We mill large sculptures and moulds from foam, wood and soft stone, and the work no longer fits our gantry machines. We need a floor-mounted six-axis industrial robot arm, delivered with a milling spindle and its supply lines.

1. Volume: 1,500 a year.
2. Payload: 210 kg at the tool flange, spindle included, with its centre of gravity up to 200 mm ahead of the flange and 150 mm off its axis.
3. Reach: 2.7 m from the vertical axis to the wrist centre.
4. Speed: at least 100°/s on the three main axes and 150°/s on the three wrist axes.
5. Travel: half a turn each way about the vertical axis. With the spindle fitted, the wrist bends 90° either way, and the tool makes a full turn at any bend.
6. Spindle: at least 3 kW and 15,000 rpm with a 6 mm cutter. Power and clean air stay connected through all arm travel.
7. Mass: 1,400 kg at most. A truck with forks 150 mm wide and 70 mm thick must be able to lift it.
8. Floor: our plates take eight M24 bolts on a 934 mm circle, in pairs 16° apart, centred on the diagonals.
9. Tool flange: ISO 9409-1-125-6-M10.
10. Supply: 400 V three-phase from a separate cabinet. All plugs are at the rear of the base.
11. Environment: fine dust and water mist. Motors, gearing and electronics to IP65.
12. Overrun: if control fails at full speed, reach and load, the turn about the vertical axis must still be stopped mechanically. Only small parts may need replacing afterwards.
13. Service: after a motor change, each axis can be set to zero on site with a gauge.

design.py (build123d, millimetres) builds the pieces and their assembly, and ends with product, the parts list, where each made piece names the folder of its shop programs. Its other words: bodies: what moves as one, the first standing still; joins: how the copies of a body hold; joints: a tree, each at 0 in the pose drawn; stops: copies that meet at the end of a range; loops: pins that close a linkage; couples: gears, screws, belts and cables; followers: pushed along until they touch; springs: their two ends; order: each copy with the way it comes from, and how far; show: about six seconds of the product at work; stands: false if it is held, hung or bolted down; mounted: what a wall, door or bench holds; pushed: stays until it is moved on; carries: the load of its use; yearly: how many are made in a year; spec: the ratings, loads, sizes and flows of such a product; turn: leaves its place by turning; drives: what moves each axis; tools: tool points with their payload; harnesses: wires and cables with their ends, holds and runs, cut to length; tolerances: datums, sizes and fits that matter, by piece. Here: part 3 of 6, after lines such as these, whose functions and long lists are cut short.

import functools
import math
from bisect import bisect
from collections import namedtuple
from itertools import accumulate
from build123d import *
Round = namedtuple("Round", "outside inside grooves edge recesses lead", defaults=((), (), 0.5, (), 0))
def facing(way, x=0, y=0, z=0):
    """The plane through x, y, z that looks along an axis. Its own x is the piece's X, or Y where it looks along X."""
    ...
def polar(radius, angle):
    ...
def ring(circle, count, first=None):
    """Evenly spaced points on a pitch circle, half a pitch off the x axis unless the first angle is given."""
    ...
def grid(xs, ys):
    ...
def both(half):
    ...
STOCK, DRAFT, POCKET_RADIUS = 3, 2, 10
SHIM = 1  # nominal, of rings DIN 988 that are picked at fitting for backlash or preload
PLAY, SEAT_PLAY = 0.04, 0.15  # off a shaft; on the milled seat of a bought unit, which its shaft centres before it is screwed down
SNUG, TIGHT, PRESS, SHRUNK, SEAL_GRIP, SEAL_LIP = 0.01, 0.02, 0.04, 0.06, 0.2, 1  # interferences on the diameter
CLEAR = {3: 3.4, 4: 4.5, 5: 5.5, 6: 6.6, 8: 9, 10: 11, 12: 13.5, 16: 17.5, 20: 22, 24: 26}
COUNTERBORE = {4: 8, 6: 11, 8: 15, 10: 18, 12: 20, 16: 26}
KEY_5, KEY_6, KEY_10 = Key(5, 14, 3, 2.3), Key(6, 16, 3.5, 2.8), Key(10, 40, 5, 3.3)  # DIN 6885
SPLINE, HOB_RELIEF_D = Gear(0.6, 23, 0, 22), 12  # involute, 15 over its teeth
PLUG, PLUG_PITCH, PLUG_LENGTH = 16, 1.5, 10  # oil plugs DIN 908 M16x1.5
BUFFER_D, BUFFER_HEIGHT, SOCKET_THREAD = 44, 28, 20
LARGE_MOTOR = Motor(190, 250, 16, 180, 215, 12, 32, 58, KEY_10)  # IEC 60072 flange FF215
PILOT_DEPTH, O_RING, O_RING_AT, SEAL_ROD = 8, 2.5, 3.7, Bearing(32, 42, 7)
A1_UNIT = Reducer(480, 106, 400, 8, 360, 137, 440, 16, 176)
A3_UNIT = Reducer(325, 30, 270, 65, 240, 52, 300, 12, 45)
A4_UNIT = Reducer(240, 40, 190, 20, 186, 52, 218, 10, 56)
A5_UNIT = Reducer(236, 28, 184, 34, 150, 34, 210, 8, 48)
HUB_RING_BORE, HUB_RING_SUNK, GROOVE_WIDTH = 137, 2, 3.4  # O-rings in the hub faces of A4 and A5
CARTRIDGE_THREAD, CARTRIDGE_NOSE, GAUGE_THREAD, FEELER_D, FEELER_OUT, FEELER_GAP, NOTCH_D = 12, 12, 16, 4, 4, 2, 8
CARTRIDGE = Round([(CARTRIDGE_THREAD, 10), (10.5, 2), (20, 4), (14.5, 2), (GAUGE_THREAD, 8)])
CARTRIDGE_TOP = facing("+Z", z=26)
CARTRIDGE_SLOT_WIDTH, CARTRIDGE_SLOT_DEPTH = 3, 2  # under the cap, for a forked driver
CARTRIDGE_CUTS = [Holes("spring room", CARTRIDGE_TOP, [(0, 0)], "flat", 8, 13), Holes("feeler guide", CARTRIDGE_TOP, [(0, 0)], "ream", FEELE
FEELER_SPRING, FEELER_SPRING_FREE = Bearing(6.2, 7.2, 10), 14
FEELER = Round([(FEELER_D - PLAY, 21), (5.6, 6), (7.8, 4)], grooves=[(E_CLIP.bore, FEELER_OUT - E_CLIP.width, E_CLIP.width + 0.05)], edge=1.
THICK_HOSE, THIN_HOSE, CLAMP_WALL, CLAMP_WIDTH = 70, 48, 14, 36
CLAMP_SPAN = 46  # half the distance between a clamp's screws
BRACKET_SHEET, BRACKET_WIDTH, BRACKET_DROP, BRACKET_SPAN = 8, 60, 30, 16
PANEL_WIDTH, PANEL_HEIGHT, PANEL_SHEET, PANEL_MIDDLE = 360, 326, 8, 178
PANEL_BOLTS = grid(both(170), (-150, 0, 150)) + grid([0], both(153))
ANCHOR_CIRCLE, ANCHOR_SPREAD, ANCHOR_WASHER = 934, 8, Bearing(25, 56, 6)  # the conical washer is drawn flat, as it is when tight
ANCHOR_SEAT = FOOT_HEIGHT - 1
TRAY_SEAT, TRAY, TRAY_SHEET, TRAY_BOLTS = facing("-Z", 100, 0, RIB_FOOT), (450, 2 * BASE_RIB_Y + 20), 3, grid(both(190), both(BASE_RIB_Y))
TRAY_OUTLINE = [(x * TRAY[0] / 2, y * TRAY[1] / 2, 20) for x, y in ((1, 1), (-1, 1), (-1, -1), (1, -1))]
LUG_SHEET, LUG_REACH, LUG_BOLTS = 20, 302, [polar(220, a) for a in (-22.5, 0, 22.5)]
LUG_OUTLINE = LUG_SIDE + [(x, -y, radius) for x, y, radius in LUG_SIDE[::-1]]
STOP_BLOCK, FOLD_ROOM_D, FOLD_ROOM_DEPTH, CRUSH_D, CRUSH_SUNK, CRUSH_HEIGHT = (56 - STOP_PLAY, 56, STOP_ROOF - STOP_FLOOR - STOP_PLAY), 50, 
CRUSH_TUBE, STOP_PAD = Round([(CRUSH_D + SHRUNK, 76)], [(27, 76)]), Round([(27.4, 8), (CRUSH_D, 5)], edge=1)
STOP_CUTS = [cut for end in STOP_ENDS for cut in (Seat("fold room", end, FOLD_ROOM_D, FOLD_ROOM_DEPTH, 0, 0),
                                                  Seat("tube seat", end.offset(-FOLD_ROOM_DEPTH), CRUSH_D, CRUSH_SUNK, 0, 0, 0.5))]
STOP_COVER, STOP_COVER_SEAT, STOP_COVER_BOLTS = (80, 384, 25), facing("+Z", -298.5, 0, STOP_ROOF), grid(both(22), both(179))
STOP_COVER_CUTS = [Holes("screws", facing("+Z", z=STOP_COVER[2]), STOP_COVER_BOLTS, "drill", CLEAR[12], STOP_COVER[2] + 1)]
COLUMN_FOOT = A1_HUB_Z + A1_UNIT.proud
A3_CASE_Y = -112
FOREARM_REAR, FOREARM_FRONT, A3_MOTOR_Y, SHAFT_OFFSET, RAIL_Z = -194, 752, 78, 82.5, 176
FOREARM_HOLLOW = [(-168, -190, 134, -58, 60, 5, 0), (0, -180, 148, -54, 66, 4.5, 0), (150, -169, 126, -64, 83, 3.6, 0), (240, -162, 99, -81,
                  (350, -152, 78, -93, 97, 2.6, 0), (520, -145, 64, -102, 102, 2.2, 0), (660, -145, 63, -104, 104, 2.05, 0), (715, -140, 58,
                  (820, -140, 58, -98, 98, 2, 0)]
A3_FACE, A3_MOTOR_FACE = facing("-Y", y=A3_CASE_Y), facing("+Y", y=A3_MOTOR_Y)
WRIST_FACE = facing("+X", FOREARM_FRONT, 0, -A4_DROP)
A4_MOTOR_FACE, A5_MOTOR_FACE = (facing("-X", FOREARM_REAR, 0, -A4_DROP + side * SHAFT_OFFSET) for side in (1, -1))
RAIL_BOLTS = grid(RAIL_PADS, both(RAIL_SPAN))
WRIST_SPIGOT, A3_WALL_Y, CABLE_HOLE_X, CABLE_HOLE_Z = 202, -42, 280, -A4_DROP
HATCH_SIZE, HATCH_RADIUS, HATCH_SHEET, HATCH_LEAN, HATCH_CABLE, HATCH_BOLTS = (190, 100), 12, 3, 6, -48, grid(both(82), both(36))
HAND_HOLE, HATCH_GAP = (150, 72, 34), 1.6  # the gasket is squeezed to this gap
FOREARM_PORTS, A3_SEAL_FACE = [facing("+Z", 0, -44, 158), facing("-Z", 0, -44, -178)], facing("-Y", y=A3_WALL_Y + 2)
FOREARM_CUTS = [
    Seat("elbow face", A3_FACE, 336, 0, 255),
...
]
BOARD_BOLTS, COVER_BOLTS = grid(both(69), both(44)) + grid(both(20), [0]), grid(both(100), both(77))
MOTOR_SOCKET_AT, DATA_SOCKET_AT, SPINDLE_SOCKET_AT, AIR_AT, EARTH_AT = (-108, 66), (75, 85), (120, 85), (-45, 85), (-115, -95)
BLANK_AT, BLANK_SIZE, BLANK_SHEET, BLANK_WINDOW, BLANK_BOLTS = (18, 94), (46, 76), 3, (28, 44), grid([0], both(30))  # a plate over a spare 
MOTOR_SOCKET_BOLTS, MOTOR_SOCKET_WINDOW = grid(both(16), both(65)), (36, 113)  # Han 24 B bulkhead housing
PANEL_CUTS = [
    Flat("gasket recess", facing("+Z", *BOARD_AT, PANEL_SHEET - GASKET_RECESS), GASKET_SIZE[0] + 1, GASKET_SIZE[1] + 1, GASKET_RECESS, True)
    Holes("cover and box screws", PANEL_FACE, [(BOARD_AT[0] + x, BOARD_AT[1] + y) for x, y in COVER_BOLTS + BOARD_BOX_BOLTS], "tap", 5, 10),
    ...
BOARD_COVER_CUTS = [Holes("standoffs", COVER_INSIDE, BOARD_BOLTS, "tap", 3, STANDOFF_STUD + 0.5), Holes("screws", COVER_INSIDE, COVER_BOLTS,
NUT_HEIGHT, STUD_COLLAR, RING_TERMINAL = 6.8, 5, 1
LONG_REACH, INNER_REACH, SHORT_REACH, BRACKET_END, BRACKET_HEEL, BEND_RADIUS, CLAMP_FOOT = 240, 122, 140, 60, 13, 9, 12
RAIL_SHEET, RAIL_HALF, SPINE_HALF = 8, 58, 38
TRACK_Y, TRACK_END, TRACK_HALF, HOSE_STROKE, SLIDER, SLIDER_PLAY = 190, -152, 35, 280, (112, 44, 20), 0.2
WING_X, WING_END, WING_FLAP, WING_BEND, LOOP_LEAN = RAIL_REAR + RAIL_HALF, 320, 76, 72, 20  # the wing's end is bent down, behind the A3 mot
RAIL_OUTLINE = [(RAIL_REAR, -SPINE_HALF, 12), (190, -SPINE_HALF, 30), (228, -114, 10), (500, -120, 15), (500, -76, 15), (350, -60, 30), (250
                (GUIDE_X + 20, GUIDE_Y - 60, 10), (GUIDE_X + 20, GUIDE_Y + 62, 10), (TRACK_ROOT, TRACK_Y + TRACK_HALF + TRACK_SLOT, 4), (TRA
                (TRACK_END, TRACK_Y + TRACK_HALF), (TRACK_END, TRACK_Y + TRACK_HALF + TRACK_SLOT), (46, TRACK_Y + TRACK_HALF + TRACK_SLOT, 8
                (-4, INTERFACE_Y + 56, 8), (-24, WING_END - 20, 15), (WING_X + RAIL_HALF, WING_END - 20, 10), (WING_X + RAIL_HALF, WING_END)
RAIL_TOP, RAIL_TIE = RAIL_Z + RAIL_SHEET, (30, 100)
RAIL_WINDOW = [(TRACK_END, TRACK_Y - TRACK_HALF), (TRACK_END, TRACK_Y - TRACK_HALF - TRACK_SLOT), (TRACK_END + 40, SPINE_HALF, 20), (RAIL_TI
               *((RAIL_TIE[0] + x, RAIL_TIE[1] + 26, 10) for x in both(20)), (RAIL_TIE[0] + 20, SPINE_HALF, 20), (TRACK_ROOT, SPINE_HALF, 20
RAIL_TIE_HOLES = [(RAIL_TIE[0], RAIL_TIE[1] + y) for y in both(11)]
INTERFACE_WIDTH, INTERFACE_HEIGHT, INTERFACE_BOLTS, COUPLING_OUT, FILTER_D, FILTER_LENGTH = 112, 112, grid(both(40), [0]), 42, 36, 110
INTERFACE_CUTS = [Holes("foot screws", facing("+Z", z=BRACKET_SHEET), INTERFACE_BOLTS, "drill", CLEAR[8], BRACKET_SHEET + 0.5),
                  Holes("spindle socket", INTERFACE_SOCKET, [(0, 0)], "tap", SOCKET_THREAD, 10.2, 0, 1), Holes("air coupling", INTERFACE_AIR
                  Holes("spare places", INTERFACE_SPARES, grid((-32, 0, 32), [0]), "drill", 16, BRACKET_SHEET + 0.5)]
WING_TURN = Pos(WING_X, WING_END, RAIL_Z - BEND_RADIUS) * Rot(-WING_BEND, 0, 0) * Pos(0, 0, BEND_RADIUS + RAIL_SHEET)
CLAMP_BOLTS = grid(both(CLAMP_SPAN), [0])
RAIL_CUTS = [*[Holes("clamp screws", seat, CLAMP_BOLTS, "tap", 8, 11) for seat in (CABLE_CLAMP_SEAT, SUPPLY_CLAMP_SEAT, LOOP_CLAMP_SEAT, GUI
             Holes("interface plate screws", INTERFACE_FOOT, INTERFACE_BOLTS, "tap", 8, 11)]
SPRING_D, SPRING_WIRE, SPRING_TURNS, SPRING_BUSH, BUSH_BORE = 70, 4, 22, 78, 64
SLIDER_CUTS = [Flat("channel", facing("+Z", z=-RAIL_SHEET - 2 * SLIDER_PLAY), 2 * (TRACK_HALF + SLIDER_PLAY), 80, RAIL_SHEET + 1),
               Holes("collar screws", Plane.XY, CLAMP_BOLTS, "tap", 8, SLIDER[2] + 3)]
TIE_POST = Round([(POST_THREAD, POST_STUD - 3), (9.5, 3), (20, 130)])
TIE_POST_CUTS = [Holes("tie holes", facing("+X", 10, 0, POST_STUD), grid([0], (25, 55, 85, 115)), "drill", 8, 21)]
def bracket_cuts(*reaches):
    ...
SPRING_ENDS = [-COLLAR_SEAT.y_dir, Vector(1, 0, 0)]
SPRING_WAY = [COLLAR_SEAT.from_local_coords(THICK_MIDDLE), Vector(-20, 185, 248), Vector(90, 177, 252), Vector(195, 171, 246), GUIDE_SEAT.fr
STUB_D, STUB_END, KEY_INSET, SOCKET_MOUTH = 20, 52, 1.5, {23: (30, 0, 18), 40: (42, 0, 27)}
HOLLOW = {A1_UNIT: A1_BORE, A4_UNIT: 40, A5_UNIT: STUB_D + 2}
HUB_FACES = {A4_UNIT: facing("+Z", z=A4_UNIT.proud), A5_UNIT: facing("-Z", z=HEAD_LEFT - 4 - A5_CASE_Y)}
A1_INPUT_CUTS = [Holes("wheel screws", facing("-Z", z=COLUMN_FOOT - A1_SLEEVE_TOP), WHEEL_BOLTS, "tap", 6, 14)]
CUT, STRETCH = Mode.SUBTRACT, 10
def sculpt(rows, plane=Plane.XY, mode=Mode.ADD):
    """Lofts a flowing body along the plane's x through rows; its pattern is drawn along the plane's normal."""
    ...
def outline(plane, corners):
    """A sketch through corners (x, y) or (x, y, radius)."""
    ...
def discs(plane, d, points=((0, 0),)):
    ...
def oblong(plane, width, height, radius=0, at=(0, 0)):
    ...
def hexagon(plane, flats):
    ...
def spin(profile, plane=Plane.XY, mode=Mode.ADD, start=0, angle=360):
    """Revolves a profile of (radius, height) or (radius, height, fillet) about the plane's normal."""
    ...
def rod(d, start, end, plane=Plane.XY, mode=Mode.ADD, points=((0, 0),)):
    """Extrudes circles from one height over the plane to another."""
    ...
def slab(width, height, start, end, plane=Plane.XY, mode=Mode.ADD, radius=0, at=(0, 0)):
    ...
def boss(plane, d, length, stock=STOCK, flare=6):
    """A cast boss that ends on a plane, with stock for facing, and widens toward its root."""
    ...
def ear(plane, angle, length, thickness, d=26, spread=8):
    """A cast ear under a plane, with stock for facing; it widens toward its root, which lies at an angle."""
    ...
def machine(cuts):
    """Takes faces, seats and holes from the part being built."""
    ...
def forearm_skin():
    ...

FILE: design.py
@functools.cache
def forearm_core():
    with BuildPart() as core:
        sculpt(FOREARM_HOLLOW, Plane.XZ)
        rod(332, -A3_WALL_Y - 18, 130, facing("-Y"), CUT)  # the wall behind the reducer
        spin([(0, 20), (22, 20), (24, -30), (0, -30)], FOREARM_PORTS[1], CUT)  # a boss leads the drain from that wall across the hollow
        spin([(0, 30), (131, 30), (132, STOCK), (129, A3_CASE_Y - A3_WALL_Y, 3), (26, A3_CASE_Y - A3_WALL_Y), (26, -100), (0, -100)], A3_FACE)
        spin([(0, -40), (87, -40), (85, 30), (0, 30)], A3_MOTOR_FACE)
        for plane in (A4_MOTOR_FACE, A5_MOTOR_FACE):
            rod(100, -40, 50, plane)
        rod(46, -112, 68, WRIST_FACE, points=PINION_PLACES)  # room for the drive shafts
        slab(*HAND_HOLE[:2], 50, 125, facing("+Y", CABLE_HOLE_X, 0, CABLE_HOLE_Z), radius=HAND_HOLE[2])  # hand hole for the A6 plugs
    return core.part


def make_forearm():
    with BuildPart() as forearm:
        add(forearm_skin())
        add(forearm_core(), mode=CUT)
        machine(FOREARM_CUTS)
    return forearm.part


@functools.cache
def wrist_skin():
    with BuildPart() as skin:
        sculpt(NECK)
        spin([(0, STOCK), (99, STOCK), (98.5, -24), (96, -25), (94, NECK_REAR - NECK_FLANGE, 2), (0, NECK_REAR - NECK_FLANGE - 3)], NECK_FACE)
        spin([(0, STOCK), (DISC_D / 2, STOCK), (DISC_D / 2, -16, 6), (HEAD_D / 2, -34, 10), (HEAD_D / 2, HEAD_RIGHT - HEAD_LEFT - STOCK, 5), (0, HEAD_RIGHT - HEAD_LEFT - STOCK)], DISC_FACE)
        ear(A4_CARTRIDGE, -90, 20, A4_CARTRIDGE.origin.X - NECK_REAR + 2, spread=4)
        boss(A5_NOTCH, 22, 14)
        boss(HOSE_ROD_PLANE, 28, 42, flare=3)
    return skin.part


@functools.cache
def wrist_core():
    with BuildPart() as core:
        spin([(0, -320), (23, -320), (23, -262), (42, -250), (42, -235), (23, -100), (23, 100), (0, 100)], Plane.YZ)
        rod(70, -100, 100, Plane.XZ)
    return core.part


def make_wrist_body():
    with BuildPart() as wrist:
        add(wrist_skin())
        add(wrist_core(), mode=CUT)
        machine(WRIST_CUTS)
    return wrist.part


def oval(plane, half, grow=0):
    """An egg-shaped sketch through the points of its upper half, larger by grow all round."""
    middle, long, high = (half[0][0] + half[-1][0]) / 2, (half[-1][0] - half[0][0]) / 2, max(y for _, y in half)
    points = [(middle + (x - middle) * (1 + grow / long), y * (1 + grow / high)) for x, y in half]
    with BuildSketch(plane) as sketch:
        with BuildLine():
            Spline(points + [(x, -y) for x, y in points[-2:0:-1]], periodic=True)
        make_face()
    return sketch.sketch


@functools.cache
def swivel_skin():
    with BuildPart() as skin:
        sculpt(BRIDGE)
        spin([(0, STOCK), (102, STOCK), (102, -12, 4), (84, -27), (0, -27)], A6_FACE)
        for side in (0, 180):  # thicker behind the reducer's screws
            spin([(70, -6), (101, -6), (100, -29, 5), (70, -42)], A6_FACE, start=side - 67, angle=134)
        ear(A5_CARTRIDGE, 0, 28, A5_CARTRIDGE.origin.Y - FORK_LEFT - 1)
        spin([(0, STOCK), (118, STOCK), (118, FORK_LEFT - A5_CASE_Y, 8), (0, FORK_LEFT - A5_CASE_Y)], A5_FACE)
        loft([oblong(Plane.YZ.offset(x), 32, height, 12, (y, 0)) for x, y, height in ((70, 81, 176), (110, 80, 140), (144, 66, 104))])  # left arm
        loft([oval(OVAL_PLANE.offset(z), OVAL, grow) for z, grow in ((STOCK, 0), (-46, 3), (-54, 0), (OVAL_FACE - FORK_RIGHT, -7))], ruled=True)
    return skin.part


@functools.cache
def swivel_core():
    with BuildPart() as core:
        rod(176, -42, 30, A5_FACE)
        rod(44, -82, 10, GEAR_PLANE, points=CROSS_PLACES[1:])
        spin([(0, 30), (71, 30), (71, -14), (23, -14), (23, -35), (0, -35)], A6_FACE)
        loft([oval(GEAR_PLANE.offset(2), OVAL_ROOM), oval(OVAL_PLANE.offset(30), OVAL_ROOM, 1)])
    return core.part


def make_swivel_housing():
    with BuildPart() as swivel:
        add(swivel_skin())
        add(swivel_core(), mode=CUT)
        machine(SWIVEL_CUTS)
    return swivel.part


@functools.cache
def housing_skin():
    with BuildPart() as skin:
        rod(A4_UNIT.d, HOUSING_REAR, HOUSING_FRONT + STOCK, Plane.YZ)
        rod(A4_UNIT.d + 2, HOUSING_REAR - 5, HOUSING_REAR + 8, Plane.YZ)  # rim at the joint with the forearm
        slab(LANTERN, LANTERN, A6_MOTOR_X - STOCK, HOUSING_REAR, Plane.YZ, radius=6)  # lantern for the A6 motor
    return skin.part


@functools.cache
def housing_core():
    with BuildPart() as core:
        rod(184, 2, 95, HOUSING_INSIDE)
        rod(44, 2, 95, HOUSING_INSIDE, points=PINION_PLACES)
        rod(100, A6_MOTOR_X - 30, HOUSING_REAR - 4, Plane.YZ)
    return core.part


def make_gear_housing():
    with BuildPart() as housing:
        add(housing_skin())
        add(housing_core(), mode=CUT)
        machine(HOUSING_CUTS)
    return housing.part


@functools.cache
def round_cover_casting():
    top, rim = ROUND_COVER_HEIGHT, A5_UNIT.d / 2
    with BuildPart() as cover:
        spin([(0, top), (rim - 22, top, 20), (rim - 2, top - 12, 12), (rim, -STOCK), (rim - 24, -STOCK), (rim - 28, top - 12, 10), (0, top - 12)])
        spin([(0, -13), (17, -13), (21, -6), (0, -6)], ROUND_COVER_PORT)
    return cover.part


def make_round_cover():
    with BuildPart() as cover:
        add(round_cover_casting())
        machine(ROUND_COVER_CUTS)
    return cover.part


@functools.cache
def oval_cover_casting():
    with BuildPart() as cover:
        loft([oval(Plane.XY.offset(z), OVAL, grow) for z, grow in ((-STOCK, 0.3), (9, -0.5), (15, -4), (18.5, -10), (OVAL_COVER_HEIGHT, -20))], ruled=True)
        loft([oval(Plane.XY.offset(z), OVAL_ROOM, grow) for z, grow in ((-STOCK - 1, 0), (11, -4))], mode=CUT)
        spin([(0, -9.5), (13, -9.5), (15, -4), (0, -4)], OVAL_COVER_PORT)
    return cover.part


def make_oval_cover():
    with BuildPart() as cover:
        add(oval_cover_casting())
        machine(OVAL_COVER_CUTS)
    return cover.part


# ================================================================ Turned pieces and gears
def stepped(steps, edge, way):
    """The (radius, z) points along steps, with a chamfer on each free corner; way is 1 outside and -1 inside."""
    points, z = [], 0
    for k, (d, length) in enumerate(steps):
        before, after = (edge if not 0 <= j < len(steps) else max(min(edge, way * (d - steps[j][0]) / 4), 0) for j in (k - 1, k + 1))
        points += [(d / 2 - way * before, z), (d / 2, z + before), (d / 2, z + length - after), (d / 2 - way * after, z + length)]
        z += length
    return list(dict.fromkeys(points))


def length_of(piece):
    return sum(length for _, length in piece.outside)


def turn(piece):
    """Revolves a turned piece, and sinks its grooves and recesses."""
    inside = stepped(piece.inside, piece.edge, -1) if piece.inside else [(0, 0), (0, length_of(piece))]
    spin(stepped(piece.outside, piece.edge, 1) + inside[::-1])
    for d, z, width in piece.grooves:
        spin([(d / 2, z), (d, z), (d, z + width), (d / 2, z + width)], mode=CUT)
    if piece.lead:
        rim, wall = piece.outside[0][0] / 2, sum(piece.grooves[0][1:])
        spin([(rim - piece.lead, wall), (rim + 1, wall), (rim + 1, wall + piece.lead + 1)], mode=CUT)
    for d, z, width in piece.recesses:
        rod(d, z, z + width, mode=CUT)


def half_tooth(gear, radius, teeth=None):
    """Half the angle of an involute tooth at a radius, in degrees."""
    teeth, pressure = teeth or gear.teeth, math.radians(20)
    pitch = gear.module * teeth / 2
    roll = math.acos(min(pitch * math.cos(pressure) / radius, 1))
    return math.degrees(math.pi / 2 / teeth - gear.backlash / 2 / pitch + math.tan(pressure) - pressure - math.tan(roll) + roll)


def hob(gear):
    """Cuts involute teeth into the blank being built."""
    pitch, step = gear.module * gear.teeth / 2, 360 / gear.teeth
    root, tip = pitch - 1.25 * gear.module, pitch + 1.1 * gear.module
    foot = max(pitch * math.cos(math.radians(20)), root)
    flank = [(r, step / 2 - half_tooth(gear, r)) for r in (foot, (foot + tip) / 2, tip)]
    with BuildSketch(Plane.XY.offset(gear.start)) as gap:
        with BuildLine():
            for side in (1, -1):
                ThreePointArc([polar(r, step / 2 + side * a) for r, a in flank])
            ThreePointArc([polar(tip, step / 2 + side * flank[2][1]) for side in (-1, 0, 1)])
            Polyline(list(dict.fromkeys(polar(r, step / 2 + side * flank[0][1]) for r, side in ((foot, 1), (root, 1), (root, -1), (foot, -1)))))
        make_face()
    cutter = extrude(gap.sketch, gear.width, dir=(0, 0, 1), mode=Mode.PRIVATE)
    add([Rot(0, 0, k * step) * cutter for k in range(gear.teeth)], mode=CUT)


def spline_outline():
    """The corners of a broached hole that slides on the spline."""
    radii = [SPLINE_BORE / 2 - 0.05, *(SPLINE.module * (SPLINE.teeth / 2 + height) for height in (-0.1, 0.5, 1.2))]
    flank = [(r, half_tooth(SPLINE, r) + math.degrees(PLAY / r)) for r in radii]
    tooth = [(r, -a) for r, a in flank] + flank[::-1]
    return [polar(r, a + k * 360 / SPLINE.teeth) for k in range(SPLINE.teeth) for r, a in tooth]


def keyway(key, bore, length, side=1, plane=Plane.XY):
    reach = round(bore) / 2 + key.proud
    slab(reach, key.width, 0, length, plane, CUT, at=(side * reach / 2, 0))


def key_on(key, d, z, mode=CUT):
    """A key's seat in a shaft, or the key itself."""
    plane = Plane((round(d) / 2 - key.sunk, 0, z), x_dir=(0, 0, 1), z_dir=(1, 0, 0))
    with BuildSketch(plane) as slot:
        SlotOverall(key.length, key.width)
    extrude(slot.sketch, key.sunk + key.proud - 0.3, mode=mode)


def make_cable_tube():
    with BuildPart() as tube:
        turn(CABLE_TUBE)
    return tube.part

def make_a1_wheel():
    with BuildPart() as wheel:
        turn(A1_WHEEL)
        hob(A1_WHEEL_TEETH)
        machine(A1_WHEEL_CUTS)
    return wheel.part


def keyed_gear(blank, gear, key):
    with BuildPart() as wheel:
        turn(blank)
        hob(gear)
        keyway(key, min(blank.inside)[0], length_of(blank))
    return wheel.part


def make_a1_pinion():
    return keyed_gear(A1_PINION, A1_PINION_TEETH, KEY_10)


def make_a4_wheel():
    return keyed_gear(A4_WHEEL, WHEEL_TEETH, KEY_6)


def make_a5_wheel():
    return keyed_gear(A5_WHEEL, WHEEL_TEETH, KEY_6)


@functools.cache
def make_spur_gear():
    return keyed_gear(SPUR_GEAR, SPUR_TEETH, KEY_5)


def make_idler_gear():
    with BuildPart() as idler:
        turn(IDLER)
        hob(IDLER_TEETH)
    return idler.part


def pinion_shaft(blank, gear):
    with BuildPart() as pinion:
        turn(blank)
        hob(gear)
        hob(SPLINE)
    return pinion.part


def make_a4_pinion():
    return pinion_shaft(A4_PINION, A4_PINION_TEETH)


def make_a5_pinion():
    return pinion_shaft(A5_PINION, A5_PINION_TEETH)


def make_drive_shaft():
    return turned(DRIVE_SHAFT)


def make_a6_shaft():
    with BuildPart() as shaft:
        turn(A6_SHAFT)
        hob(A6_SPLINE)
        key_on(KEY_5, THIN_SHAFT_D, A6_SHAFT_KEY)
    return shaft.part


def keyed_bar(blank, key, heights):
    with BuildPart() as bar:
        turn(blank)
        for z in heights:
            key_on(key, blank.outside[0][0], z)
    return bar.part


@functools.cache
def make_cross_shaft():
    return keyed_bar(CROSS_SHAFT, KEY_5, CROSS_SHAFT_KEYS)


def make_a5_tube():
    return keyed_bar(A5_TUBE, KEY_6, A5_TUBE_KEYS)


def splined_sleeve(blank):
    with BuildPart() as sleeve:
        turn(blank)
        extrude(outline(Plane.XY, spline_outline()), length_of(blank), dir=(0, 0, 1), mode=CUT)
    return sleeve.part


@functools.cache
def make_coupling():
    return splined_sleeve(COUPLING)


def make_a6_coupling():
    return splined_sleeve(A6_COUPLING)


def turned(piece, cuts=()):
    with BuildPart() as part:
        turn(piece)
        machine(cuts)
    return part.part


@functools.cache
def make_bearing_sleeve():
    return turned(SLEEVE, SLEEVE_CUTS)


def make_idler_axle():
    return turned(AXLE)


def make_bearing_plate():
    return turned(BEARING_PLATE, BEARING_PLATE_CUTS)


def make_tool_flange():
    return turned(TOOL_FLANGE, TOOL_FLANGE_CUTS)


def make_adapter_plate():
    return turned(ADAPTER, ADAPTER_CUTS)


def make_hose_rod():
    return turned(HOSE_ROD, HOSE_ROD_CUTS)


@functools.cache
def make_tie_post():
    return turned(TIE_POST, TIE_POST_CUTS)


def make_seal_carrier():
    return turned(SEAL_CARRIER, SEAL_CARRIER_CUTS)


def make_tube_liner():
    return turned(TUBE_LINER)


@functools.cache
def make_zeroing_cartridge():
    with BuildPart() as cartridge:
        turn(CARTRIDGE)
        machine(CARTRIDGE_CUTS)
        slab(GAUGE_THREAD + 2, CARTRIDGE_SLOT_WIDTH, -CARTRIDGE_SLOT_DEPTH, 0, CARTRIDGE_TOP, CUT)
    return cartridge.part


@functools.cache
def make_feeler():
    return turned(FEELER)


def make_feeler_spring():
    return turned(Round([(FEELER_SPRING.d, FEELER_SPRING.width)], [(FEELER_SPRING.bore, FEELER_SPRING.width)], edge=0))


def block(width, length, start, end, cuts):
    with BuildPart() as part:
        slab(width, length, start, end)
        machine(cuts)
    return part.part


def make_cartridge_holder():
    return block(*HOLDER[:2], 0, HOLDER[2], HOLDER_CUTS)


def make_trailing_stop():
    return block(*STOP_BLOCK[:2], 0, STOP_BLOCK[2], STOP_CUTS)


@functools.cache
def make_crush_tube():
    return turned(CRUSH_TUBE)


def make_stop_cover():
    return block(*STOP_COVER[:2], 0, STOP_COVER[2], STOP_COVER_CUTS)


def make_hose_slider():
    return block(*SLIDER[:2], -SLIDER[2], 0, SLIDER_CUTS)


def make_spindle_bracket():
    rim, edge = SADDLE_BLANK.outside[0][0] / 2, SADDLE_BLANK.edge
    with BuildPart() as bracket:
        spin([(0, 0), (rim - edge, 0), (rim, edge), (rim, SADDLE_CHEEK, SADDLE_DOME), (0, SADDLE_CHEEK)])
        machine(SADDLE_CUTS)
    return bracket.part


# ================================================================ Balancer
def eye_ring(d, half_width, outer_stock=0):
    spin([(29, 0), (31, half_width + outer_stock), (d / 2 - 2, half_width + outer_stock, 4), (d / 2, 0), (d / 2 - 2, -half_width, 4), (31, -half_width)], Plane.XZ)


@functools.cache
def rear_eye_casting():
    with BuildPart() as eye:
        eye_ring(EYE_D, EYE_WIDTH / 2, 2)
        spin([(0, 45), (28, 45), (45, 68, 6), (45, TUBE_FROM + 12), (0, TUBE_FROM + 12)], Plane.YZ)
    return eye.part


def make_rear_eye():
    with BuildPart() as eye:
        add(rear_eye_casting())
        machine(REAR_EYE_CUTS)
    return eye.part


@functools.cache
def rod_eye_casting():
    with BuildPart() as eye:
        eye_ring(ROD_EYE_D, ROD_EYE_WIDTH / 2)
        spin([(0, -38), (18, -38), (CUFF_D / 2, -60), (CUFF_D / 2, -ROD_EYE_NECK - STOCK), (0, -ROD_EYE_NECK - STOCK)], Plane.YZ)
    return eye.part


def make_rod_eye():
    with BuildPart() as eye:
        add(rod_eye_casting())
        machine(ROD_EYE_CUTS)
    return eye.part


@functools.cache
def cylinder_head_casting():
    with BuildPart() as head:
        spin([(31, HEAD_FROM), (49, HEAD_FROM, 4), (53, HEAD_TO + STOCK), (27, HEAD_TO + STOCK)], Plane.YZ)
        for angle in ACCUMULATOR_ANGLES:  # manifold arms
            arms = [Plane((x, 0, 0), x_dir=(0, *polar(1, angle)), z_dir=(1, 0, 0)) for x in (MANIFOLD_FROM - 2, HEAD_TO + STOCK)]
            loft([oblong(plane, 90 + 2 * grow, 52 + 2 * grow, 16, (ACCUMULATOR_OFFSET - 18, 0)) for plane, grow in zip(arms, both(1))])
    return head.part


def make_cylinder_head():
    with BuildPart() as head:
        add(cylinder_head_casting())
        machine(CYLINDER_HEAD_CUTS)
    return head.part


def make_cylinder_tube():
    return turned(CYLINDER_TUBE)


def make_piston_rod():
    return turned(PISTON_ROD)


def make_piston():
    return turned(PISTON)


def make_gland():
    return turned(GLAND, GLAND_CUTS)


def make_rear_pin():
    return turned(REAR_PIN, REAR_PIN_CUTS)


def make_front_pin():
    return turned(FRONT_PIN, FRONT_PIN_CUTS)


def make_eye_cover():
    return turned(EYE_COVER, EYE_COVER_CUTS)


# ================================================================ Sheet metal and the board
def make_connector_panel():
    with BuildPart() as panel:
        with BuildSketch():
            RectangleRounded(PANEL_WIDTH, PANEL_HEIGHT, 8)
            with Locations(BOARD_AT):
                RectangleRounded(*WINDOW_SIZE, 8, mode=CUT)
            with Locations(MOTOR_SOCKET_AT):
                RectangleRounded(*MOTOR_SOCKET_WINDOW, 2, mode=CUT)
            with Locations(BLANK_AT):
                RectangleRounded(*BLANK_WINDOW, 4, mode=CUT)
            with Locations(*PANEL_BOLTS):
                Circle(CLEAR[6] / 2, mode=CUT)
        extrude(amount=PANEL_SHEET)
        machine(PANEL_CUTS)
    return panel.part


def make_blanking_plate():
    with BuildPart() as plate:
        slab(*BLANK_SIZE, 0, BLANK_SHEET, radius=5)
        rod(CLEAR[4], 0, BLANK_SHEET, mode=CUT, points=BLANK_BOLTS)
    return plate.part


def make_board_cover():
    with BuildPart() as cover:
        with BuildSketch():
            RectangleRounded(*COVER_SIZE, 8)
        extrude(amount=COVER_SHEET)
        machine(BOARD_COVER_CUTS)
    return cover.part


def make_cover_gasket():
    with BuildPart() as gasket:
        with BuildSketch():
            RectangleRounded(*GASKET_SIZE, GASKET_RADIUS)
            RectangleRounded(*WINDOW_SIZE, 8, mode=CUT)
        extrude(amount=GASKET)
    return gasket.part


@functools.cache
def board_box_casting():
    (width, height), wall = WINDOW_SIZE, BOARD_BOX_WALL
    with BuildPart() as box:
        extrude(oblong(Plane.XY, width + 2 * wall, height + 2 * wall, 22), BOARD_BOX_DEPTH, taper=3)
        fillet(box.edges().group_by(Axis.Z)[-1], 10)
        extrude(oblong(Plane.XY.offset(-STOCK), *BOARD_BOX_FLANGE, 16), wall + STOCK, taper=3)
        room = extrude(oblong(Plane.XY.offset(-STOCK), width, height, 16), BOARD_BOX_DEPTH + STOCK - wall, taper=3, mode=Mode.PRIVATE)
        add(room.fillet(4, room.edges().group_by(Axis.Z)[-1]), mode=CUT)
    return box.part


def make_board_box():
    with BuildPart() as box:
        add(board_box_casting())
        machine(BOARD_BOX_CUTS)
    return box.part


def make_hatch_cover():
    with BuildPart() as cover:
        slab(*HATCH_SIZE, 0, HATCH_SHEET, radius=HATCH_RADIUS)
        rod(HATCH_GROMMET.d, 0, HATCH_SHEET, mode=CUT, points=[(HATCH_CABLE, 0)])
        rod(CLEAR[6], 0, HATCH_SHEET, mode=CUT, points=HATCH_BOLTS)
    return cover.part


def make_hatch_gasket():
    with BuildPart() as gasket:
        slab(*HATCH_SIZE, 0, GASKET, radius=HATCH_RADIUS)
        slab(*HAND_HOLE[:2], 0, GASKET, mode=CUT, radius=HAND_HOLE[2])
        rod(CLEAR[6], 0, GASKET, mode=CUT, points=HATCH_BOLTS)
    return gasket.part


def make_cable_tray():
    with BuildPart() as tray:
        extrude(outline(Plane.XY, TRAY_OUTLINE), TRAY_SHEET, dir=(0, 0, 1))
        rod(CLEAR[6], 0, TRAY_SHEET, mode=CUT, points=TRAY_BOLTS)
    return tray.part


def make_stop_lug():
    with BuildPart() as lug:
        extrude(outline(Plane.XY, LUG_OUTLINE), LUG_SHEET, dir=(0, 0, 1))
        rod(CLEAR[20], 0, LUG_SHEET, mode=CUT, points=LUG_BOLTS)
    return lug.part


def make_resolver_board():
    with BuildPart() as board:
        with BuildSketch():
            Rectangle(*BOARD_SIZE)
            with Locations(*BOARD_BOLTS):
                Circle(1.6, mode=CUT)
        extrude(amount=BOARD_THICKNESS)
    return board.part


def angle_bracket(width, end, cuts):
    t, top = BRACKET_SHEET, BRACKET_DROP
    with BuildPart() as bracket:
        section = [(-BRACKET_HEEL, 0), (top, 0, BEND_RADIUS + t), (top, end), (top - t, end), (top - t, t, BEND_RADIUS), (-BRACKET_HEEL, t)]
        extrude(outline(Plane.YZ, section), width / 2, both=True)
        machine(cuts)
    return bracket.part


def hose_bracket(*reaches):
    return angle_bracket(BRACKET_WIDTH, max(reaches) + BRACKET_END, bracket_cuts(*reaches))


def make_interface_plate():
    return angle_bracket(INTERFACE_WIDTH, INTERFACE_HEIGHT, INTERFACE_CUTS)


def make_long_bracket():
    return hose_bracket(INNER_REACH, LONG_REACH)


def make_short_bracket():
    return hose_bracket(SHORT_REACH)


def make_hose_rail():
    with BuildPart() as rail:
        extrude(outline(Plane.XY.offset(RAIL_Z), RAIL_OUTLINE), RAIL_SHEET, dir=(0, 0, 1))
        tip = oblong(facing("+Y", WING_X, WING_END, RAIL_Z + RAIL_SHEET / 2), 2 * RAIL_HALF, RAIL_SHEET)
        revolve(tip, Axis((0, WING_END, RAIL_Z - BEND_RADIUS), (-1, 0, 0)), WING_BEND)
        slab(2 * RAIL_HALF, WING_FLAP, -RAIL_SHEET, 0, Plane(WING_TURN), at=(0, WING_FLAP / 2))
        rod(CLEAR[10], RAIL_Z, RAIL_TOP, mode=CUT, points=RAIL_BOLTS + RAIL_TIE_HOLES)
        extrude(outline(Plane.XY.offset(RAIL_Z), RAIL_WINDOW), RAIL_SHEET, dir=(0, 0, 1), mode=CUT)
        machine(RAIL_CUTS)
    return rail.part


# ================================================================ Bought units: motors and reducers
def annulus(bore, d, start, end, mode=Mode.ADD):
    spin([(bore / 2, start), (d / 2, start), (d / 2, end), (bore / 2, end)], mode=mode)


def motor_sockets(motor):
    """The seats of the power and the resolver socket, on the housing's +Y side."""
    return [facing("+Y", x, motor.square / 2, back - motor.length) for x, back in ((-16, 68 if motor is LARGE_MOTOR else 62), (16, 24))]


def motor_rooms(motor):
    """Bore of the housing, and where along it the winding begins and ends."""
    return motor.square - 32, 88 - motor.length, -26


@functools.cache
def make_motor_housing(motor):
    side, back, (bore, _, _), journal = motor.square, -motor.length, motor_rooms(motor), motor.shaft + 6
    with BuildPart() as housing:
        slab(side, side, back, 0, radius=side / 12)
        chamfer(housing.edges().group_by(Axis.Z)[0], 4)
        for z in (back + 8, back + 40, back + 84, -motor.flange - 22):  # seams of the end shields
            extrude(oblong(Plane.XY.offset(z), side + 2, side + 2) - oblong(Plane.XY.offset(z), side - 2, side - 2, side / 12), 1.5, mode=CUT)
        for x, y in ring(motor.circle + 2.83 * (30 - motor.screw), 4):  # corners hollowed for the screws
            slab(60, 60, back, -motor.flange, mode=CUT, radius=motor.screw, at=(x, y))
        rod(CLEAR[motor.screw], -motor.flange, 0, mode=CUT, points=ring(motor.circle, 4))
        rod(motor.pilot - PLAY, 0, PILOT_DEPTH)
        annulus(motor.pilot - 4, motor.pilot + 1, 2, 5.4, CUT)
        spin([(0, back), (side / 4, back), (side / 4, back - 3), (side / 7, back - 3), (side / 7, back - 18, 2), (0, back - 18)])  # cap on the shaft's end
        rod(6, back - 5, back - 3, points=ring(0.4 * side, 4))  # its screws
        heads = [polar(0.47 * side, 45 + 90 * k + a) for k in range(4) for a in both(16)]  # screws of the rear cover
        rod(9, back, back + 3, mode=CUT, points=heads)
        rod(7, back + 0.5, back + 3, points=heads)
        rod(bore, back + 8, back + 34, mode=CUT)  # resolver room
        rod(bore, back + 48, -16, mode=CUT)
        rod(journal + PLAY, back + 30, PILOT_DEPTH, mode=CUT)  # its two bearings
        for seat in motor_sockets(motor):
            rod(SOCKET_THREAD, -9, 0, seat, CUT)
    return housing.part


def make_motor_stator(motor):
    bore, start, end = motor_rooms(motor)
    with BuildPart() as stator:
        annulus(0.6 * bore + 2, bore, start + 14, end - 14)
        annulus(0.6 * bore + 10, bore - 8, start, end)
    return stator.part


def make_motor_brake(motor):
    bore, start, _ = motor_rooms(motor)
    with BuildPart() as brake:
        annulus(motor.shaft + 18, bore, 48 - motor.length, start - 5)
        rod(0.8 * bore + 2, start - 16.2, start - 9.8, mode=CUT)
    return brake.part


def make_motor_resolver(motor):
    with BuildPart() as resolver:
        annulus(motor.shaft + 17, motor.shaft + 40, 14 - motor.length, 34 - motor.length)
    return resolver.part


@functools.cache
def make_motor_rotor(motor):
    bore, start, end = motor_rooms(motor)
    with BuildPart() as rotor:
        rod(tip_d(SPLINE) if motor.key is SPLINE else motor.shaft, 0, motor.shaft_length)
        chamfer(rotor.edges().sort_by(Axis.Z)[-1], 0.8)
        if motor.key is SPLINE:
            hob(SPLINE._replace(start=motor.shaft_length - SPLINE.width))
        else:
            key_on(motor.key, motor.shaft, motor.shaft_length - motor.key.length / 2 - 3, Mode.ADD)
            machine(SHAFT_CENTRE)
        rod(motor.shaft + 6, 14 - motor.length, PILOT_DEPTH + 2)
        rod(motor.shaft + 14, 48.05 - motor.length, -16.05)
        rod(0.6 * bore, start + 14, end - 14)  # magnets
        rod(0.8 * bore, start - 16, start - 10)  # brake disc
        rod(motor.shaft + 16, 16 - motor.length, 32 - motor.length)  # resolver rotor
    return rotor.part


@functools.cache
def make_motor_socket(size):
    """An angled M23 or M40 socket: its thread points down, its mouth along +X."""
    (reach, _, height), radius = SOCKET_MOUTH[size], size / 2 + 2.5
    with BuildPart() as socket:
        rod(SOCKET_THREAD, -7, 0)
        spin([(0, 0), (radius, 0), (radius, height + radius - 1, 6), (0, height + radius - 1)])
        rod(size, 0, reach, facing("+X", z=height))
    return socket.part


def reducer_span(unit):
    """Where a reducer's two main bearings lie along it, and their diameter."""
    return 14 - unit.sunk, unit.flange - 2, min(unit.hub, unit.pilot - 14) - 16


def make_reducer_case(unit, bolts, seat, cuts=()):
    """The pin ring with the outer races of the main bearings; its screws bear at the height seat."""
    start, end, race = reducer_span(unit)
    wide = (end - start) / 4
    with BuildPart() as case:
        spin([(race / 2 + 6, -unit.sunk), (unit.pilot / 2 - 1, -unit.sunk), ((unit.pilot - PLAY) / 2, 1 - unit.sunk), ((unit.pilot - PLAY) / 2, 0), (unit.d / 2 - 1, 0),
              (unit.d / 2, 1), (unit.d / 2, unit.flange, 3), (race / 2 + 6, unit.flange)])
        annulus(unit.pilot - 4, unit.pilot + 1, -5.4, -2, CUT)
        for z in (start, end - wide):
            annulus(race + PLAY, race + 13, z, z + wide)
        if unit is A1_UNIT:  # an end shield round the input sleeve
            annulus(unit.input + 2, race + 13, -unit.sunk, 3 - unit.sunk)
        if unit is A5_UNIT:  # a bridge steadies the far end of the input shaft
            slab(unit.hub + 24, 20, unit.flange, STUB_END, Plane.XY.rotated((0, 0, 25)))
            rod(STUB_D + 14, unit.proud, STUB_END)
            rod(unit.hub + 2, unit.flange, STUB_END - 7, mode=CUT)
            rod(STUB_D + PLAY, unit.proud, STUB_END, mode=CUT)
        rod(6, start + wide, end - wide, points=ring(race + 12, 24))  # ring pins
        rod(CLEAR[unit.screw], 0, unit.flange, mode=CUT, points=bolts)
        pocket = oblong(Plane.XY.offset(seat), 40 + COUNTERBORE[unit.screw], COUNTERBORE[unit.screw] + (unit.screw > 12) * 6, unit.screw * 0.8, (unit.circle / 2 + 20, 0))
        pocket = extrude(pocket, unit.flange + 1 - seat, dir=(0, 0, 1), mode=Mode.PRIVATE)  # for a screw's head, open to the rim
        add([Rot(0, 0, math.degrees(math.atan2(y, x))) * pocket for x, y in bolts], mode=CUT)
        machine(cuts)
    return case.part


def make_reducer_carrier(unit, cuts):
    """The output carrier with both lobed discs and the three crank gears, their teeth not drawn."""
    start, end, race = reducer_span(unit)
    wide, crank = (end - start) / 4, (race - unit.input) / 2 - 1
    with BuildPart() as carrier:
        rod(race, start, unit.flange + 1)
        spin([(0, unit.flange + 0.5), ((unit.hub - PLAY) / 2, unit.flange + 0.5), ((unit.hub - PLAY) / 2, unit.proud - 1), (unit.hub / 2 - 1, unit.proud), (0, unit.proud)])
        for z in (start + wide + 0.05, start + 2 * wide + 0.5):
            rod(race + 5, z, z + wide - 0.55)
        if unit is A5_UNIT:  # its hub lies on the input side
            rod(unit.hub - PLAY, HUB_FACES[unit].origin.Z, -unit.sunk - 0.5)
            rod(race, -unit.sunk - 1, start)
        else:
            rod(crank, start - 10, start - 2, points=ring(unit.input + crank + 1, 3))
            rod(crank / 3, start - 2, start, points=ring(unit.input + crank + 1, 3))
        rod(unit.input + 2 * PLAY, -unit.sunk - 20, unit.flange - 10, mode=CUT)
        rod(unit.input + 9, start + 3.95, start + 12.05, mode=CUT)
        if bore := HOLLOW.get(unit):
            rod(bore, start, unit.proud, mode=CUT)
        if face := HUB_FACES.get(unit):
            inner, outer = ((HUB_RING_BORE + O_RING + width) / 2 for width in both(GROOVE_WIDTH))
            spin([(inner, 0), (outer, 0), (outer, -HUB_RING_SUNK), (inner, -HUB_RING_SUNK)], face, CUT)
        machine(cuts)
    return carrier.part


def reducer_input(unit, start):
    """The input gear in its bearing, from the height start into the carrier."""
    rod(unit.input, start, unit.flange - 11)
    rod(unit.input + 8, 18 - unit.sunk, 26 - unit.sunk)

def make_a1_input():
    with BuildPart() as sleeve:
        reducer_input(A1_UNIT, COLUMN_FOOT - A1_SLEEVE_TOP)
        rod(HOLLOW[A1_UNIT], -50, 150, mode=CUT)
        machine(A1_INPUT_CUTS)
    return sleeve.part


def make_motor_input(unit, motor_face):
    """An input gear that the motor's keyed shaft slides into."""
    mouth = Plane.XY.offset(PILOT_DEPTH + 4 - motor_face)
    with BuildPart() as gear:
        reducer_input(unit, mouth.origin.Z)
        rod(LARGE_MOTOR.shaft + PLAY, 0, 49, mouth, CUT)
        keyway(KEY_10, LARGE_MOTOR.shaft, 49, plane=mouth)
        if unit is A3_UNIT:  # waisted where the A4 drive shaft crosses it; cones lead the seal's lip over its end and out of the waist
            rim = unit.input / 2 + 0.5
            spin([(rim - 2, 0), (rim, 0), (rim, 5.5)], mouth, CUT)
            spin([(rim, -17.5), (rim - 2, -12), (17.5, -12), (17.5, 12), (rim - 2, 12), (rim, 17.5)], Plane.XY.offset(A3_CASE_Y), CUT)
    return gear.part


def make_shaft_input(unit, d, start, shoulder, key):
    """An input gear whose keyed shaft takes a wheel."""
    with BuildPart() as gear:
        rod(d, start, shoulder)
        chamfer(gear.edges().sort_by(Axis.Z)[0], 0.5)
        key_on(key, d, start + key.length / 2 + KEY_INSET)
        reducer_input(unit, shoulder)
        if unit is A4_UNIT:
            rod(HOLLOW[unit], start, unit.proud, mode=CUT)
        if unit is A5_UNIT:
            rod(STUB_D, 0, STUB_END)
    return gear.part


@functools.cache
def make_bevel_gear(gear, bore, hub, key):
    """A mitre gear: its apex is the origin, its hub lies toward -Z. Its slightly curved teeth are drawn straight"""
    cone, lean = gear.module * gear.teeth / math.sqrt(2), math.sqrt(0.5)
    toe = 1 - gear.width / cone
    at = lambda height, share=1: (share * (cone + height) * lean, share * (height - cone) * lean)
    rim = at(-2 * gear.module)
    with BuildPart() as bevel:
        spin([(bore / 2, at(-2 * gear.module, toe)[1]), at(-2 * gear.module, toe), at(gear.module, toe), at(gear.module), rim, (hub / 2, rim[1] - 2), (hub / 2, SHIM - gear.start), (bore / 2, SHIM - gear.start)])
        virtual, heights = gear.teeth / lean, [gear.module * h for h in (-1.25, -0.6, 0, 0.6, 1.2)]
        flank = [polar(cone + h, 180 / virtual - half_tooth(gear, cone + h, virtual)) for h in heights]
        corners = [(x - cone, y) for x, y in flank] + [(x - cone, -y) for x, y in flank[::-1]]
        gap = Solid.make_loft([Wire.make_polygon([(at(h, share)[0], y * share, at(h, share)[1]) for h, y in corners]) for share in (toe - 0.03, 1.03)], ruled=True)
        add([Rot(0, 0, (k + 0.5) * 360 / gear.teeth) * gap for k in range(gear.teeth)], mode=CUT)
        keyway(key, bore, gear.start, plane=Plane.XY.offset(-gear.start))
    return bevel.part


# ================================================================ Bought parts
@functools.cache
def make_inner_ring(bearing):
    deep = (bearing.d - bearing.bore) / 2
    with BuildPart() as race:
        turn(Round([(bearing.bore + 0.6 * deep, bearing.width)], [(bearing.bore, bearing.width)], edge=0.3))
        annulus(bearing.bore + 0.4 * deep, bearing.d, 0.3 * bearing.width, 0.7 * bearing.width, CUT)
    return race.part


@functools.cache
def make_outer_ring(bearing):
    """The outer ring with its row of balls or rollers"""
    deep = (bearing.d - bearing.bore) / 2
    with BuildPart() as race:
        turn(Round([(bearing.d, bearing.width)], [(bearing.d - 0.6 * deep, bearing.width)], edge=0.3))
        annulus(bearing.bore + 0.4 * deep + PLAY, bearing.d - 1, 0.3 * bearing.width + PLAY, 0.7 * bearing.width - PLAY)
    return race.part


@functools.cache
def make_ring(bore, d, width):
    return turned(Round([(d, width)], [(bore, width)] if bore else (), edge=0.3))


def make_lip_seal(seal, dust_lip=False):
    """Its lip points up, toward the oil."""
    inner, outer = (seal.bore - SEAL_LIP) / 2, (seal.d + SEAL_GRIP) / 2
    back = [(inner + 1, 2.5), (inner + 0.2, 1), (inner + 0.2, 0)] if dust_lip else [(inner + 1, 0)]
    with BuildPart() as lip:
        spin([*back, (outer, 0), (outer, seal.width), (outer - 1.5, seal.width), (outer - 1.5, 2), (inner + 2, 2), (inner + 2, seal.width - 1), (inner, seal.width - 1), (inner, seal.width - 3)])
    return lip.part


@functools.cache
def make_double_seal(seal):
    """It has a lip toward the oil on each side."""
    inner, outer, middle = (seal.bore - SEAL_LIP) / 2, (seal.d + SEAL_GRIP) / 2, seal.width / 2
    half = [(inner, 1.5), (inner, 0.5), (inner + 2, 0.5), (inner + 2, middle - 1), (outer - 1.5, middle - 1), (outer - 1.5, 0), (outer, 0)]
    with BuildPart() as lips:
        spin([(inner + 1, middle), *half, *((r, seal.width - z) for r, z in half[::-1])])
    return lips.part


def make_grommet(size):
    return turned(Round([(size.d + 3.5, 3), (round(1.06 * size.d, 1), size.width), (size.d + 8, 3)], [(size.bore, size.width + 6)], edge=1))


def make_o_ring(bore, cord):
    with BuildPart() as seal:
        Torus((bore + cord) / 2, cord / 2)
    return seal.part


@functools.cache
def make_circlip(size, mouth=2):
    with BuildPart() as clip:
        annulus(size.bore, size.d, 0, size.width)
        slab(size.d, mouth, 0, size.width, mode=CUT, at=(size.d / 2, 0))
    return clip.part


def make_cartridge_cap():
    with BuildPart() as cap:
        spin([(GAUGE_THREAD / 2, 0), (9.5, 0), (9.5, 14, 1.5), (0, 14), (0, 12), (GAUGE_THREAD / 2, 12)])
    return cap.part


@functools.cache
def make_key(key):
    with BuildPart() as bar:
        key_on(key, 2 * key.sunk, 0, Mode.ADD)
    return bar.part


@functools.cache
def make_screw(d, length):
    head, socket = {3: (5.5, 2.5), 4: (7, 3), 5: (8.5, 4), 6: (10, 5), 8: (13, 6), 10: (16, 8), 12: (18, 10), 16: (24, 14), 20: (30, 17)}[d]
    with BuildPart() as screw:
        spin([(0, -length), (d / 2 - 0.4, -length), (d / 2, 0.4 - length), (d / 2, 0), (head / 2, 0), (head / 2, 0.9 * d), (head / 2 - 0.1 * d, d), (0, d)])
        extrude(hexagon(Plane.XY.offset(d), socket), -0.55 * d, mode=CUT)
    return screw.part


@functools.cache
def make_anchor_bolt():
    with BuildPart() as bolt:
        extrude(hexagon(Plane.XY, 36), 15)
        spin([(18, 15), (22, 15), (22, 12)], mode=CUT)
        rod(24, -ANCHOR_SEAT - ANCHOR_WASHER.width, 0)  # the end that goes into the floor is left off
    return bolt.part


@functools.cache
def make_nut():
    with BuildPart() as nut:
        extrude(hexagon(Plane.XY, 13), NUT_HEIGHT)
        spin([(4, 0), (6.5, 0), (7.6, 0.8), (7.6, NUT_HEIGHT - 0.8), (6.5, NUT_HEIGHT), (4, NUT_HEIGHT)], mode=Mode.INTERSECT)
    return nut.part


@functools.cache
def make_standoff():
    with BuildPart() as standoff:
        extrude(hexagon(Plane.XY, 5.5), STANDOFF)
        rod(3, -STANDOFF_STUD, 0)
        rod(3, STANDOFF - 7, STANDOFF, mode=CUT)
    return standoff.part


@functools.cache
def make_oil_plug():
    with BuildPart() as plug:
        spin([(0, -PLUG_LENGTH), (PLUG / 2, -PLUG_LENGTH), (PLUG / 2, 0), (10.5, 0), (10.5, 4, 1), (0, 4)])
        extrude(hexagon(Plane.XY.offset(4), 8), -7, mode=CUT)
    return plug.part


def make_gallery_plug():
    with BuildPart() as plug:
        rod(10, -9, 0)
        extrude(hexagon(Plane.XY, 5), -5, mode=CUT)
    return plug.part


def make_buffer(d, height, stud, length):
    with BuildPart() as buffer:
        spin([(0, -length), (stud / 2, -length), (stud / 2, 0), (d / 2, 0), (d / 2, height, min(6, height / 2)), (0, height)])
    return buffer.part


def make_stop_pad():
    return turned(STOP_PAD)


def make_accumulator():
    r, end = ACCUMULATOR_D / 2, ACCUMULATOR_LENGTH
    with BuildPart() as vessel:
        spin([(0, -12), (9, -12), (9, 0), (14, 0), (14, 12), (r, 22, 52), (r, end - 22, 52), (16, end - 12), (16, end, 2), (0, end)])
        extrude(hexagon(Plane.XY, 30), 11)
        spin([(r - 2, end / 2 - 5), (r + 1, end / 2 - 2), (r + 1, end / 2 + 2), (r - 2, end / 2 + 5)])  # weld seam
        spin([(0, -12), (4, -12), (4, 18), (r - 6, 28, 46), (r - 6, end - 28, 46), (0, end - 18)], mode=CUT)
    return vessel.part


def make_gauge():
    with BuildPart() as gauge:
        spin([(0, -8), (5, -8), (5, 0), (7, 0), (7, 30), (31.5, 30, 3), (31.5, 52), (34, 52), (34, 60, 2), (29, 60), (29, 57), (0, 57)])
        extrude(hexagon(Plane.XY, 16), 12)
        dial = Plane.XY.offset(57)
        for k in range(11):  # a tick for every 25 bar
            slab(4 if k % 2 else 6, 1, -0.4, 0, dial.rotated((0, 0, 225 - 27 * k)), CUT, at=(25 if k % 2 else 24, 0))
        extrude(outline(dial.rotated((0, 0, 95)), [(-9, -2), (22, -0.5), (22, 0.5), (-9, 2)]), 1, dir=(0, 0, 1))  # pointer, at 120 bar
        rod(7, 0, 2, dial)
    return gauge.part


def make_filling_valve():
    with BuildPart() as valve:
        spin([(0, -8), (5, -8), (5, 0), (7, 0), (7, 14), (10, 14), (10, 36, 2), (0, 36)])
        extrude(hexagon(Plane.XY, 17), 8)
    return valve.part


def make_breather():
    with BuildPart() as breather:
        spin([(2, -8), (5, -8), (5, 0), (7, 0), (7, 38), (9, 38), (9, 52, 3), (0, 52), (0, 36), (2, 36)])
        extrude(hexagon(Plane.XY.offset(16), 17) - discs(Plane.XY.offset(16), 10), 10)
        rod(3, -8, 8, facing("+Y", z=33), CUT)
    return breather.part


def make_bursting_disc():
    with BuildPart() as holder:
        spin([(2.5, -9), (5, -9), (5, 3), (8, 3), (8, 30, 2), (2.5, 30), (2.5, 14), (0, 14), (0, 13), (2.5, 13)])
        extrude(hexagon(Plane.XY.offset(6), 19) - discs(Plane.XY.offset(6), 12), 14)
    return holder.part


def make_bellows():
    """Its cuffs lie on the gland's spigot and on the rod eye's neck."""
    bore, pitch, end = (CUFF_D - SEAL_GRIP) / 2, (BELLOWS_LENGTH - 2 * CUFF_LENGTH - 2) / BELLOWS_FOLDS, BELLOWS_LENGTH
    folds = [(bore + (15 if k % 2 else 2), CUFF_LENGTH + 1 + k * pitch / 2) for k in range(2 * BELLOWS_FOLDS + 1)]
    with BuildPart() as bellows:
        spin([(bore, CUFF_LENGTH), (bore, 0), (bore + 2, 0), *folds, (bore + 2, end), (bore, end), (bore, end - CUFF_LENGTH), *((r - 7, z) for r, z in folds[::-1])])
    return bellows.part


def make_bellows_clip():
    with BuildPart() as clip:
        annulus(CUFF_D + 3.4, CUFF_D + 5, 0, 9)
        slab(16, 7, 0, 9, radius=2, at=(0, CUFF_D / 2 + 5.5))  # worm housing
    return clip.part


def clamp_height(hose):
    return hose / 2 + CLAMP_WALL


@functools.cache
def make_hose_clamp(hose):
    """A hinged clamp for a corrugated hose along Y, standing on z = 0."""
    middle = facing("-Y", z=clamp_height(hose))
    with BuildPart() as clamp:
        slab(2 * CLAMP_SPAN + 20, CLAMP_WIDTH, 0, CLAMP_FOOT, radius=5)
        extrude(outline(Plane.XZ, [(-hose / 2 - 8, 1), (hose / 2 + 8, 1), (hose / 2 + 8, hose + 22, hose / 2 + 4), (-hose / 2 - 8, hose + 22, hose / 2 + 4)]), CLAMP_WIDTH / 2 - 1, both=True)
        rod(9, 2 - CLAMP_WIDTH / 2, CLAMP_WIDTH / 2 - 2, middle, points=[(-hose / 2 - 8, 0)])  # hinge
        slab(8, 20, 2 - CLAMP_WIDTH / 2, CLAMP_WIDTH / 2 - 2, middle, radius=2, at=(hose / 2 + 8, 0))  # latch
        for face in both(CLAMP_WIDTH / 2 - 1):  # seam between the halves
            slab(hose + 8, 1, face - 0.8, face + 0.8, middle, CUT)
        spin([(0, -18), (hose / 2 + 3, -18), (hose / 2, -12), (hose / 2, 12), (hose / 2 + 3, 18), (0, 18)], middle, CUT)
        rod(CLEAR[8], 0, CLAMP_FOOT, mode=CUT, points=CLAMP_BOLTS)
        rod(COUNTERBORE[8], CLAMP_FOOT, 2 * hose, mode=CUT, points=CLAMP_BOLTS)
    return clamp.part


def make_spring_seat(bore):
    """A large clamp with a shoulder, on which the spring's end bush bears."""
    middle = facing("+Y", z=clamp_height(THICK_HOSE))
    with BuildPart() as seat:
        add(make_hose_clamp(THICK_HOSE))
        rod(SPRING_BUSH - 1.5, 0, CLAMP_WIDTH / 2 - 1, middle)
        rod(SPRING_BUSH + PLAY, -CLAMP_WIDTH / 2, SPRING_WIRE, middle, CUT)
        spin([(0, 0), (bore / 2, 0), (bore / 2, 8, 8), (bore / 2 + 6, CLAMP_WIDTH / 2), (0, CLAMP_WIDTH / 2)], middle, CUT)
    return seat.part


def make_return_spring():
    """Wound round the hose, which bows between the ring on the slider and the guide."""
    way, coil = Edge.make_spline(SPRING_WAY, SPRING_ENDS), []
    for k in range(6 * SPRING_TURNS + 1):
        share = (k - 2.5 * math.tanh(k / 3) - 2.5 * math.tanh((k - 6 * SPRING_TURNS) / 3) - 2.5) / (6 * SPRING_TURNS - 5)
        coil.append(Plane(way @ share, x_dir=(way % share).cross(Vector(0, 0, 1)), z_dir=way % share).from_local_coords((*polar(SPRING_D / 2, 60 * k), 0)))
    with BuildPart() as spring:
        wire = Edge.make_spline(coil)
        turns = Wire([wire.trim(k / SPRING_TURNS, (k + 1) / SPRING_TURNS) for k in range(SPRING_TURNS)])
        sweep(hexagon(Plane(wire @ 0, z_dir=wire % 0), SPRING_WIRE), turns, is_frenet=True)
        for end in (Plane(way @ 0, z_dir=way % 0), Plane(way @ 1, z_dir=-(way % 1))):  # end bushes
            spin([(BUSH_BORE / 2, -SPRING_WIRE), (SPRING_BUSH / 2, -SPRING_WIRE), (SPRING_BUSH / 2, 17), (BUSH_BORE / 2, 17)], end)
    return spring.part


def slip_ring_spool(grow=0):
    """The outside of the slip ring's rotor, from the flange's shoulder up; z = 0 is the flange's face."""
    sleeve, rim, foot, cheek = SLIP_RING_SLEEVE / 2 + grow, SLIP_RING_RIM / 2 + grow, ADAPTER_TOP - SLIP_RING.width, SLIP_RING_CHEEK + grow
    return [(0, foot), (rim, foot), (rim, foot + cheek), (sleeve, foot + cheek), (sleeve, ADAPTER_TOP - cheek), (rim, ADAPTER_TOP - cheek), (rim, ADAPTER_TOP), (0, ADAPTER_TOP)]


def make_slip_ring_rotor():
    """Its cable gland and its air nipple stand in holes of the spindle's cradle, which turns it by them."""
    with BuildPart() as rotor:
        spin(slip_ring_spool())
        rod(SLIP_RING.bore, -SLIP_RING.width, ADAPTER_TOP, mode=CUT)
        rod(NIPPLE_D, ADAPTER_TOP, ADAPTER_TOP + OUTLET_LENGTH, points=SLIP_RING_OUTLETS)
    return rotor.part


def make_slip_ring_stator():
    foot, top, rim = ADAPTER_TOP - SLIP_RING.width + 2, ADAPTER_TOP - 1, SLIP_RING.d / 2
    with BuildPart() as stator:
        spin([(0, foot), (rim, foot, 1), (rim, top, 1), (0, top)])
        slab(*INLET_BLOCK[:2], -INLET_BLOCK[2], 0, SLIP_RING_INLET, radius=4)
        rod(NIPPLE_D, 0, INLET_LENGTH, SLIP_RING_INLET, points=grid(INLET_PORTS, [0]))
        slab(14, HOLDER[0] + 16, foot - 20, foot + 10, radius=1, at=(rim + 4, 0))  # fork
        slab(20, HOLDER[0] + SLIP_RING_GAP, foot - 20, foot, mode=CUT, at=(rim + 4, 0))
        split(bisect_by=Plane.XY.offset(top), keep=Keep.BOTTOM)
        spin(slip_ring_spool(SLIP_RING_GAP), mode=CUT)
    return stator.part


def make_spindle_housing():
    """The spindle's axis is Z, with the cutter toward +Z; it lies on its -X side."""
    with BuildPart() as housing:
        slab(SPINDLE_SQUARE, SPINDLE_SQUARE, SPINDLE_REAR + SPINDLE_SHIELD, SPINDLE_FRONT - SPINDLE_SHIELD, radius=4)
        rod(70, SPINDLE_REAR, SPINDLE_FRONT, mode=CUT)
        machine(SPINDLE_CUTS)
    return housing.part


def make_spindle_ends():
    """Both end shields with the stator between them, the terminal box and the fan cowl."""
    with BuildPart() as ends:
        rod(70, SPINDLE_REAR, SPINDLE_FRONT)
        for z in (SPINDLE_REAR, SPINDLE_FRONT - SPINDLE_SHIELD):
            slab(SPINDLE_SQUARE, SPINDLE_SQUARE, z, z + SPINDLE_SHIELD, radius=10)
        spin([(0, SPINDLE_FRONT), (46, SPINDLE_FRONT), (44, SPINDLE_NOSE - 14, 4), (32, SPINDLE_NOSE - 11), (30, SPINDLE_NOSE, 3), (0, SPINDLE_NOSE)])
        spin([(0, SPINDLE_REAR), (42, SPINDLE_REAR), (40, SPINDLE_REAR - 25, 8), (26, SPINDLE_REAR - 28), (25, SPINDLE_REAR - 70, 3), (16, SPINDLE_REAR - 70), (16, SPINDLE_REAR - 60), (0, SPINDLE_REAR - 60)])
        slab(*TERMINAL_BOX[:2], SPINDLE_SQUARE / 2, SPINDLE_SQUARE / 2 + TERMINAL_BOX[2], Plane.YZ, radius=6, at=(0, SPINDLE_FRONT - TERMINAL_BOX[1] / 2))
        rod(40 + PLAY, SPINDLE_REAR + 5, SPINDLE_NOSE, mode=CUT)
        rod(50, SPINDLE_REAR + 30, SPINDLE_FRONT - 25, mode=CUT)
        machine(SPINDLE_PORTS)
    return ends.part


def make_spindle_shaft():
    """The rotor with its ISO 30 holder, ER 20 nut and slim shrink-fit extension."""
    bore, slim, seat = (CUTTER_D - TIGHT) / 2, EXTENSION_D / 2, EXTENSION_END - CUTTER_SHANK
    with BuildPart() as shaft:
        spin([(0, SPINDLE_REAR + 8), (20, SPINDLE_REAR + 8), (20, SPINDLE_NOSE + 3), (13, SPINDLE_NOSE + 3), (13, SPINDLE_NOSE + 8), (17, SPINDLE_NOSE + 8),
              (17, SPINDLE_NOSE + 24, 3), (slim, SPINDLE_NOSE + 27), (slim, EXTENSION_END, 1), (bore, EXTENSION_END), (bore, seat), (0, seat)])
        rod(48, SPINDLE_REAR + 30.05, SPINDLE_FRONT - 25.05)
    return shaft.part
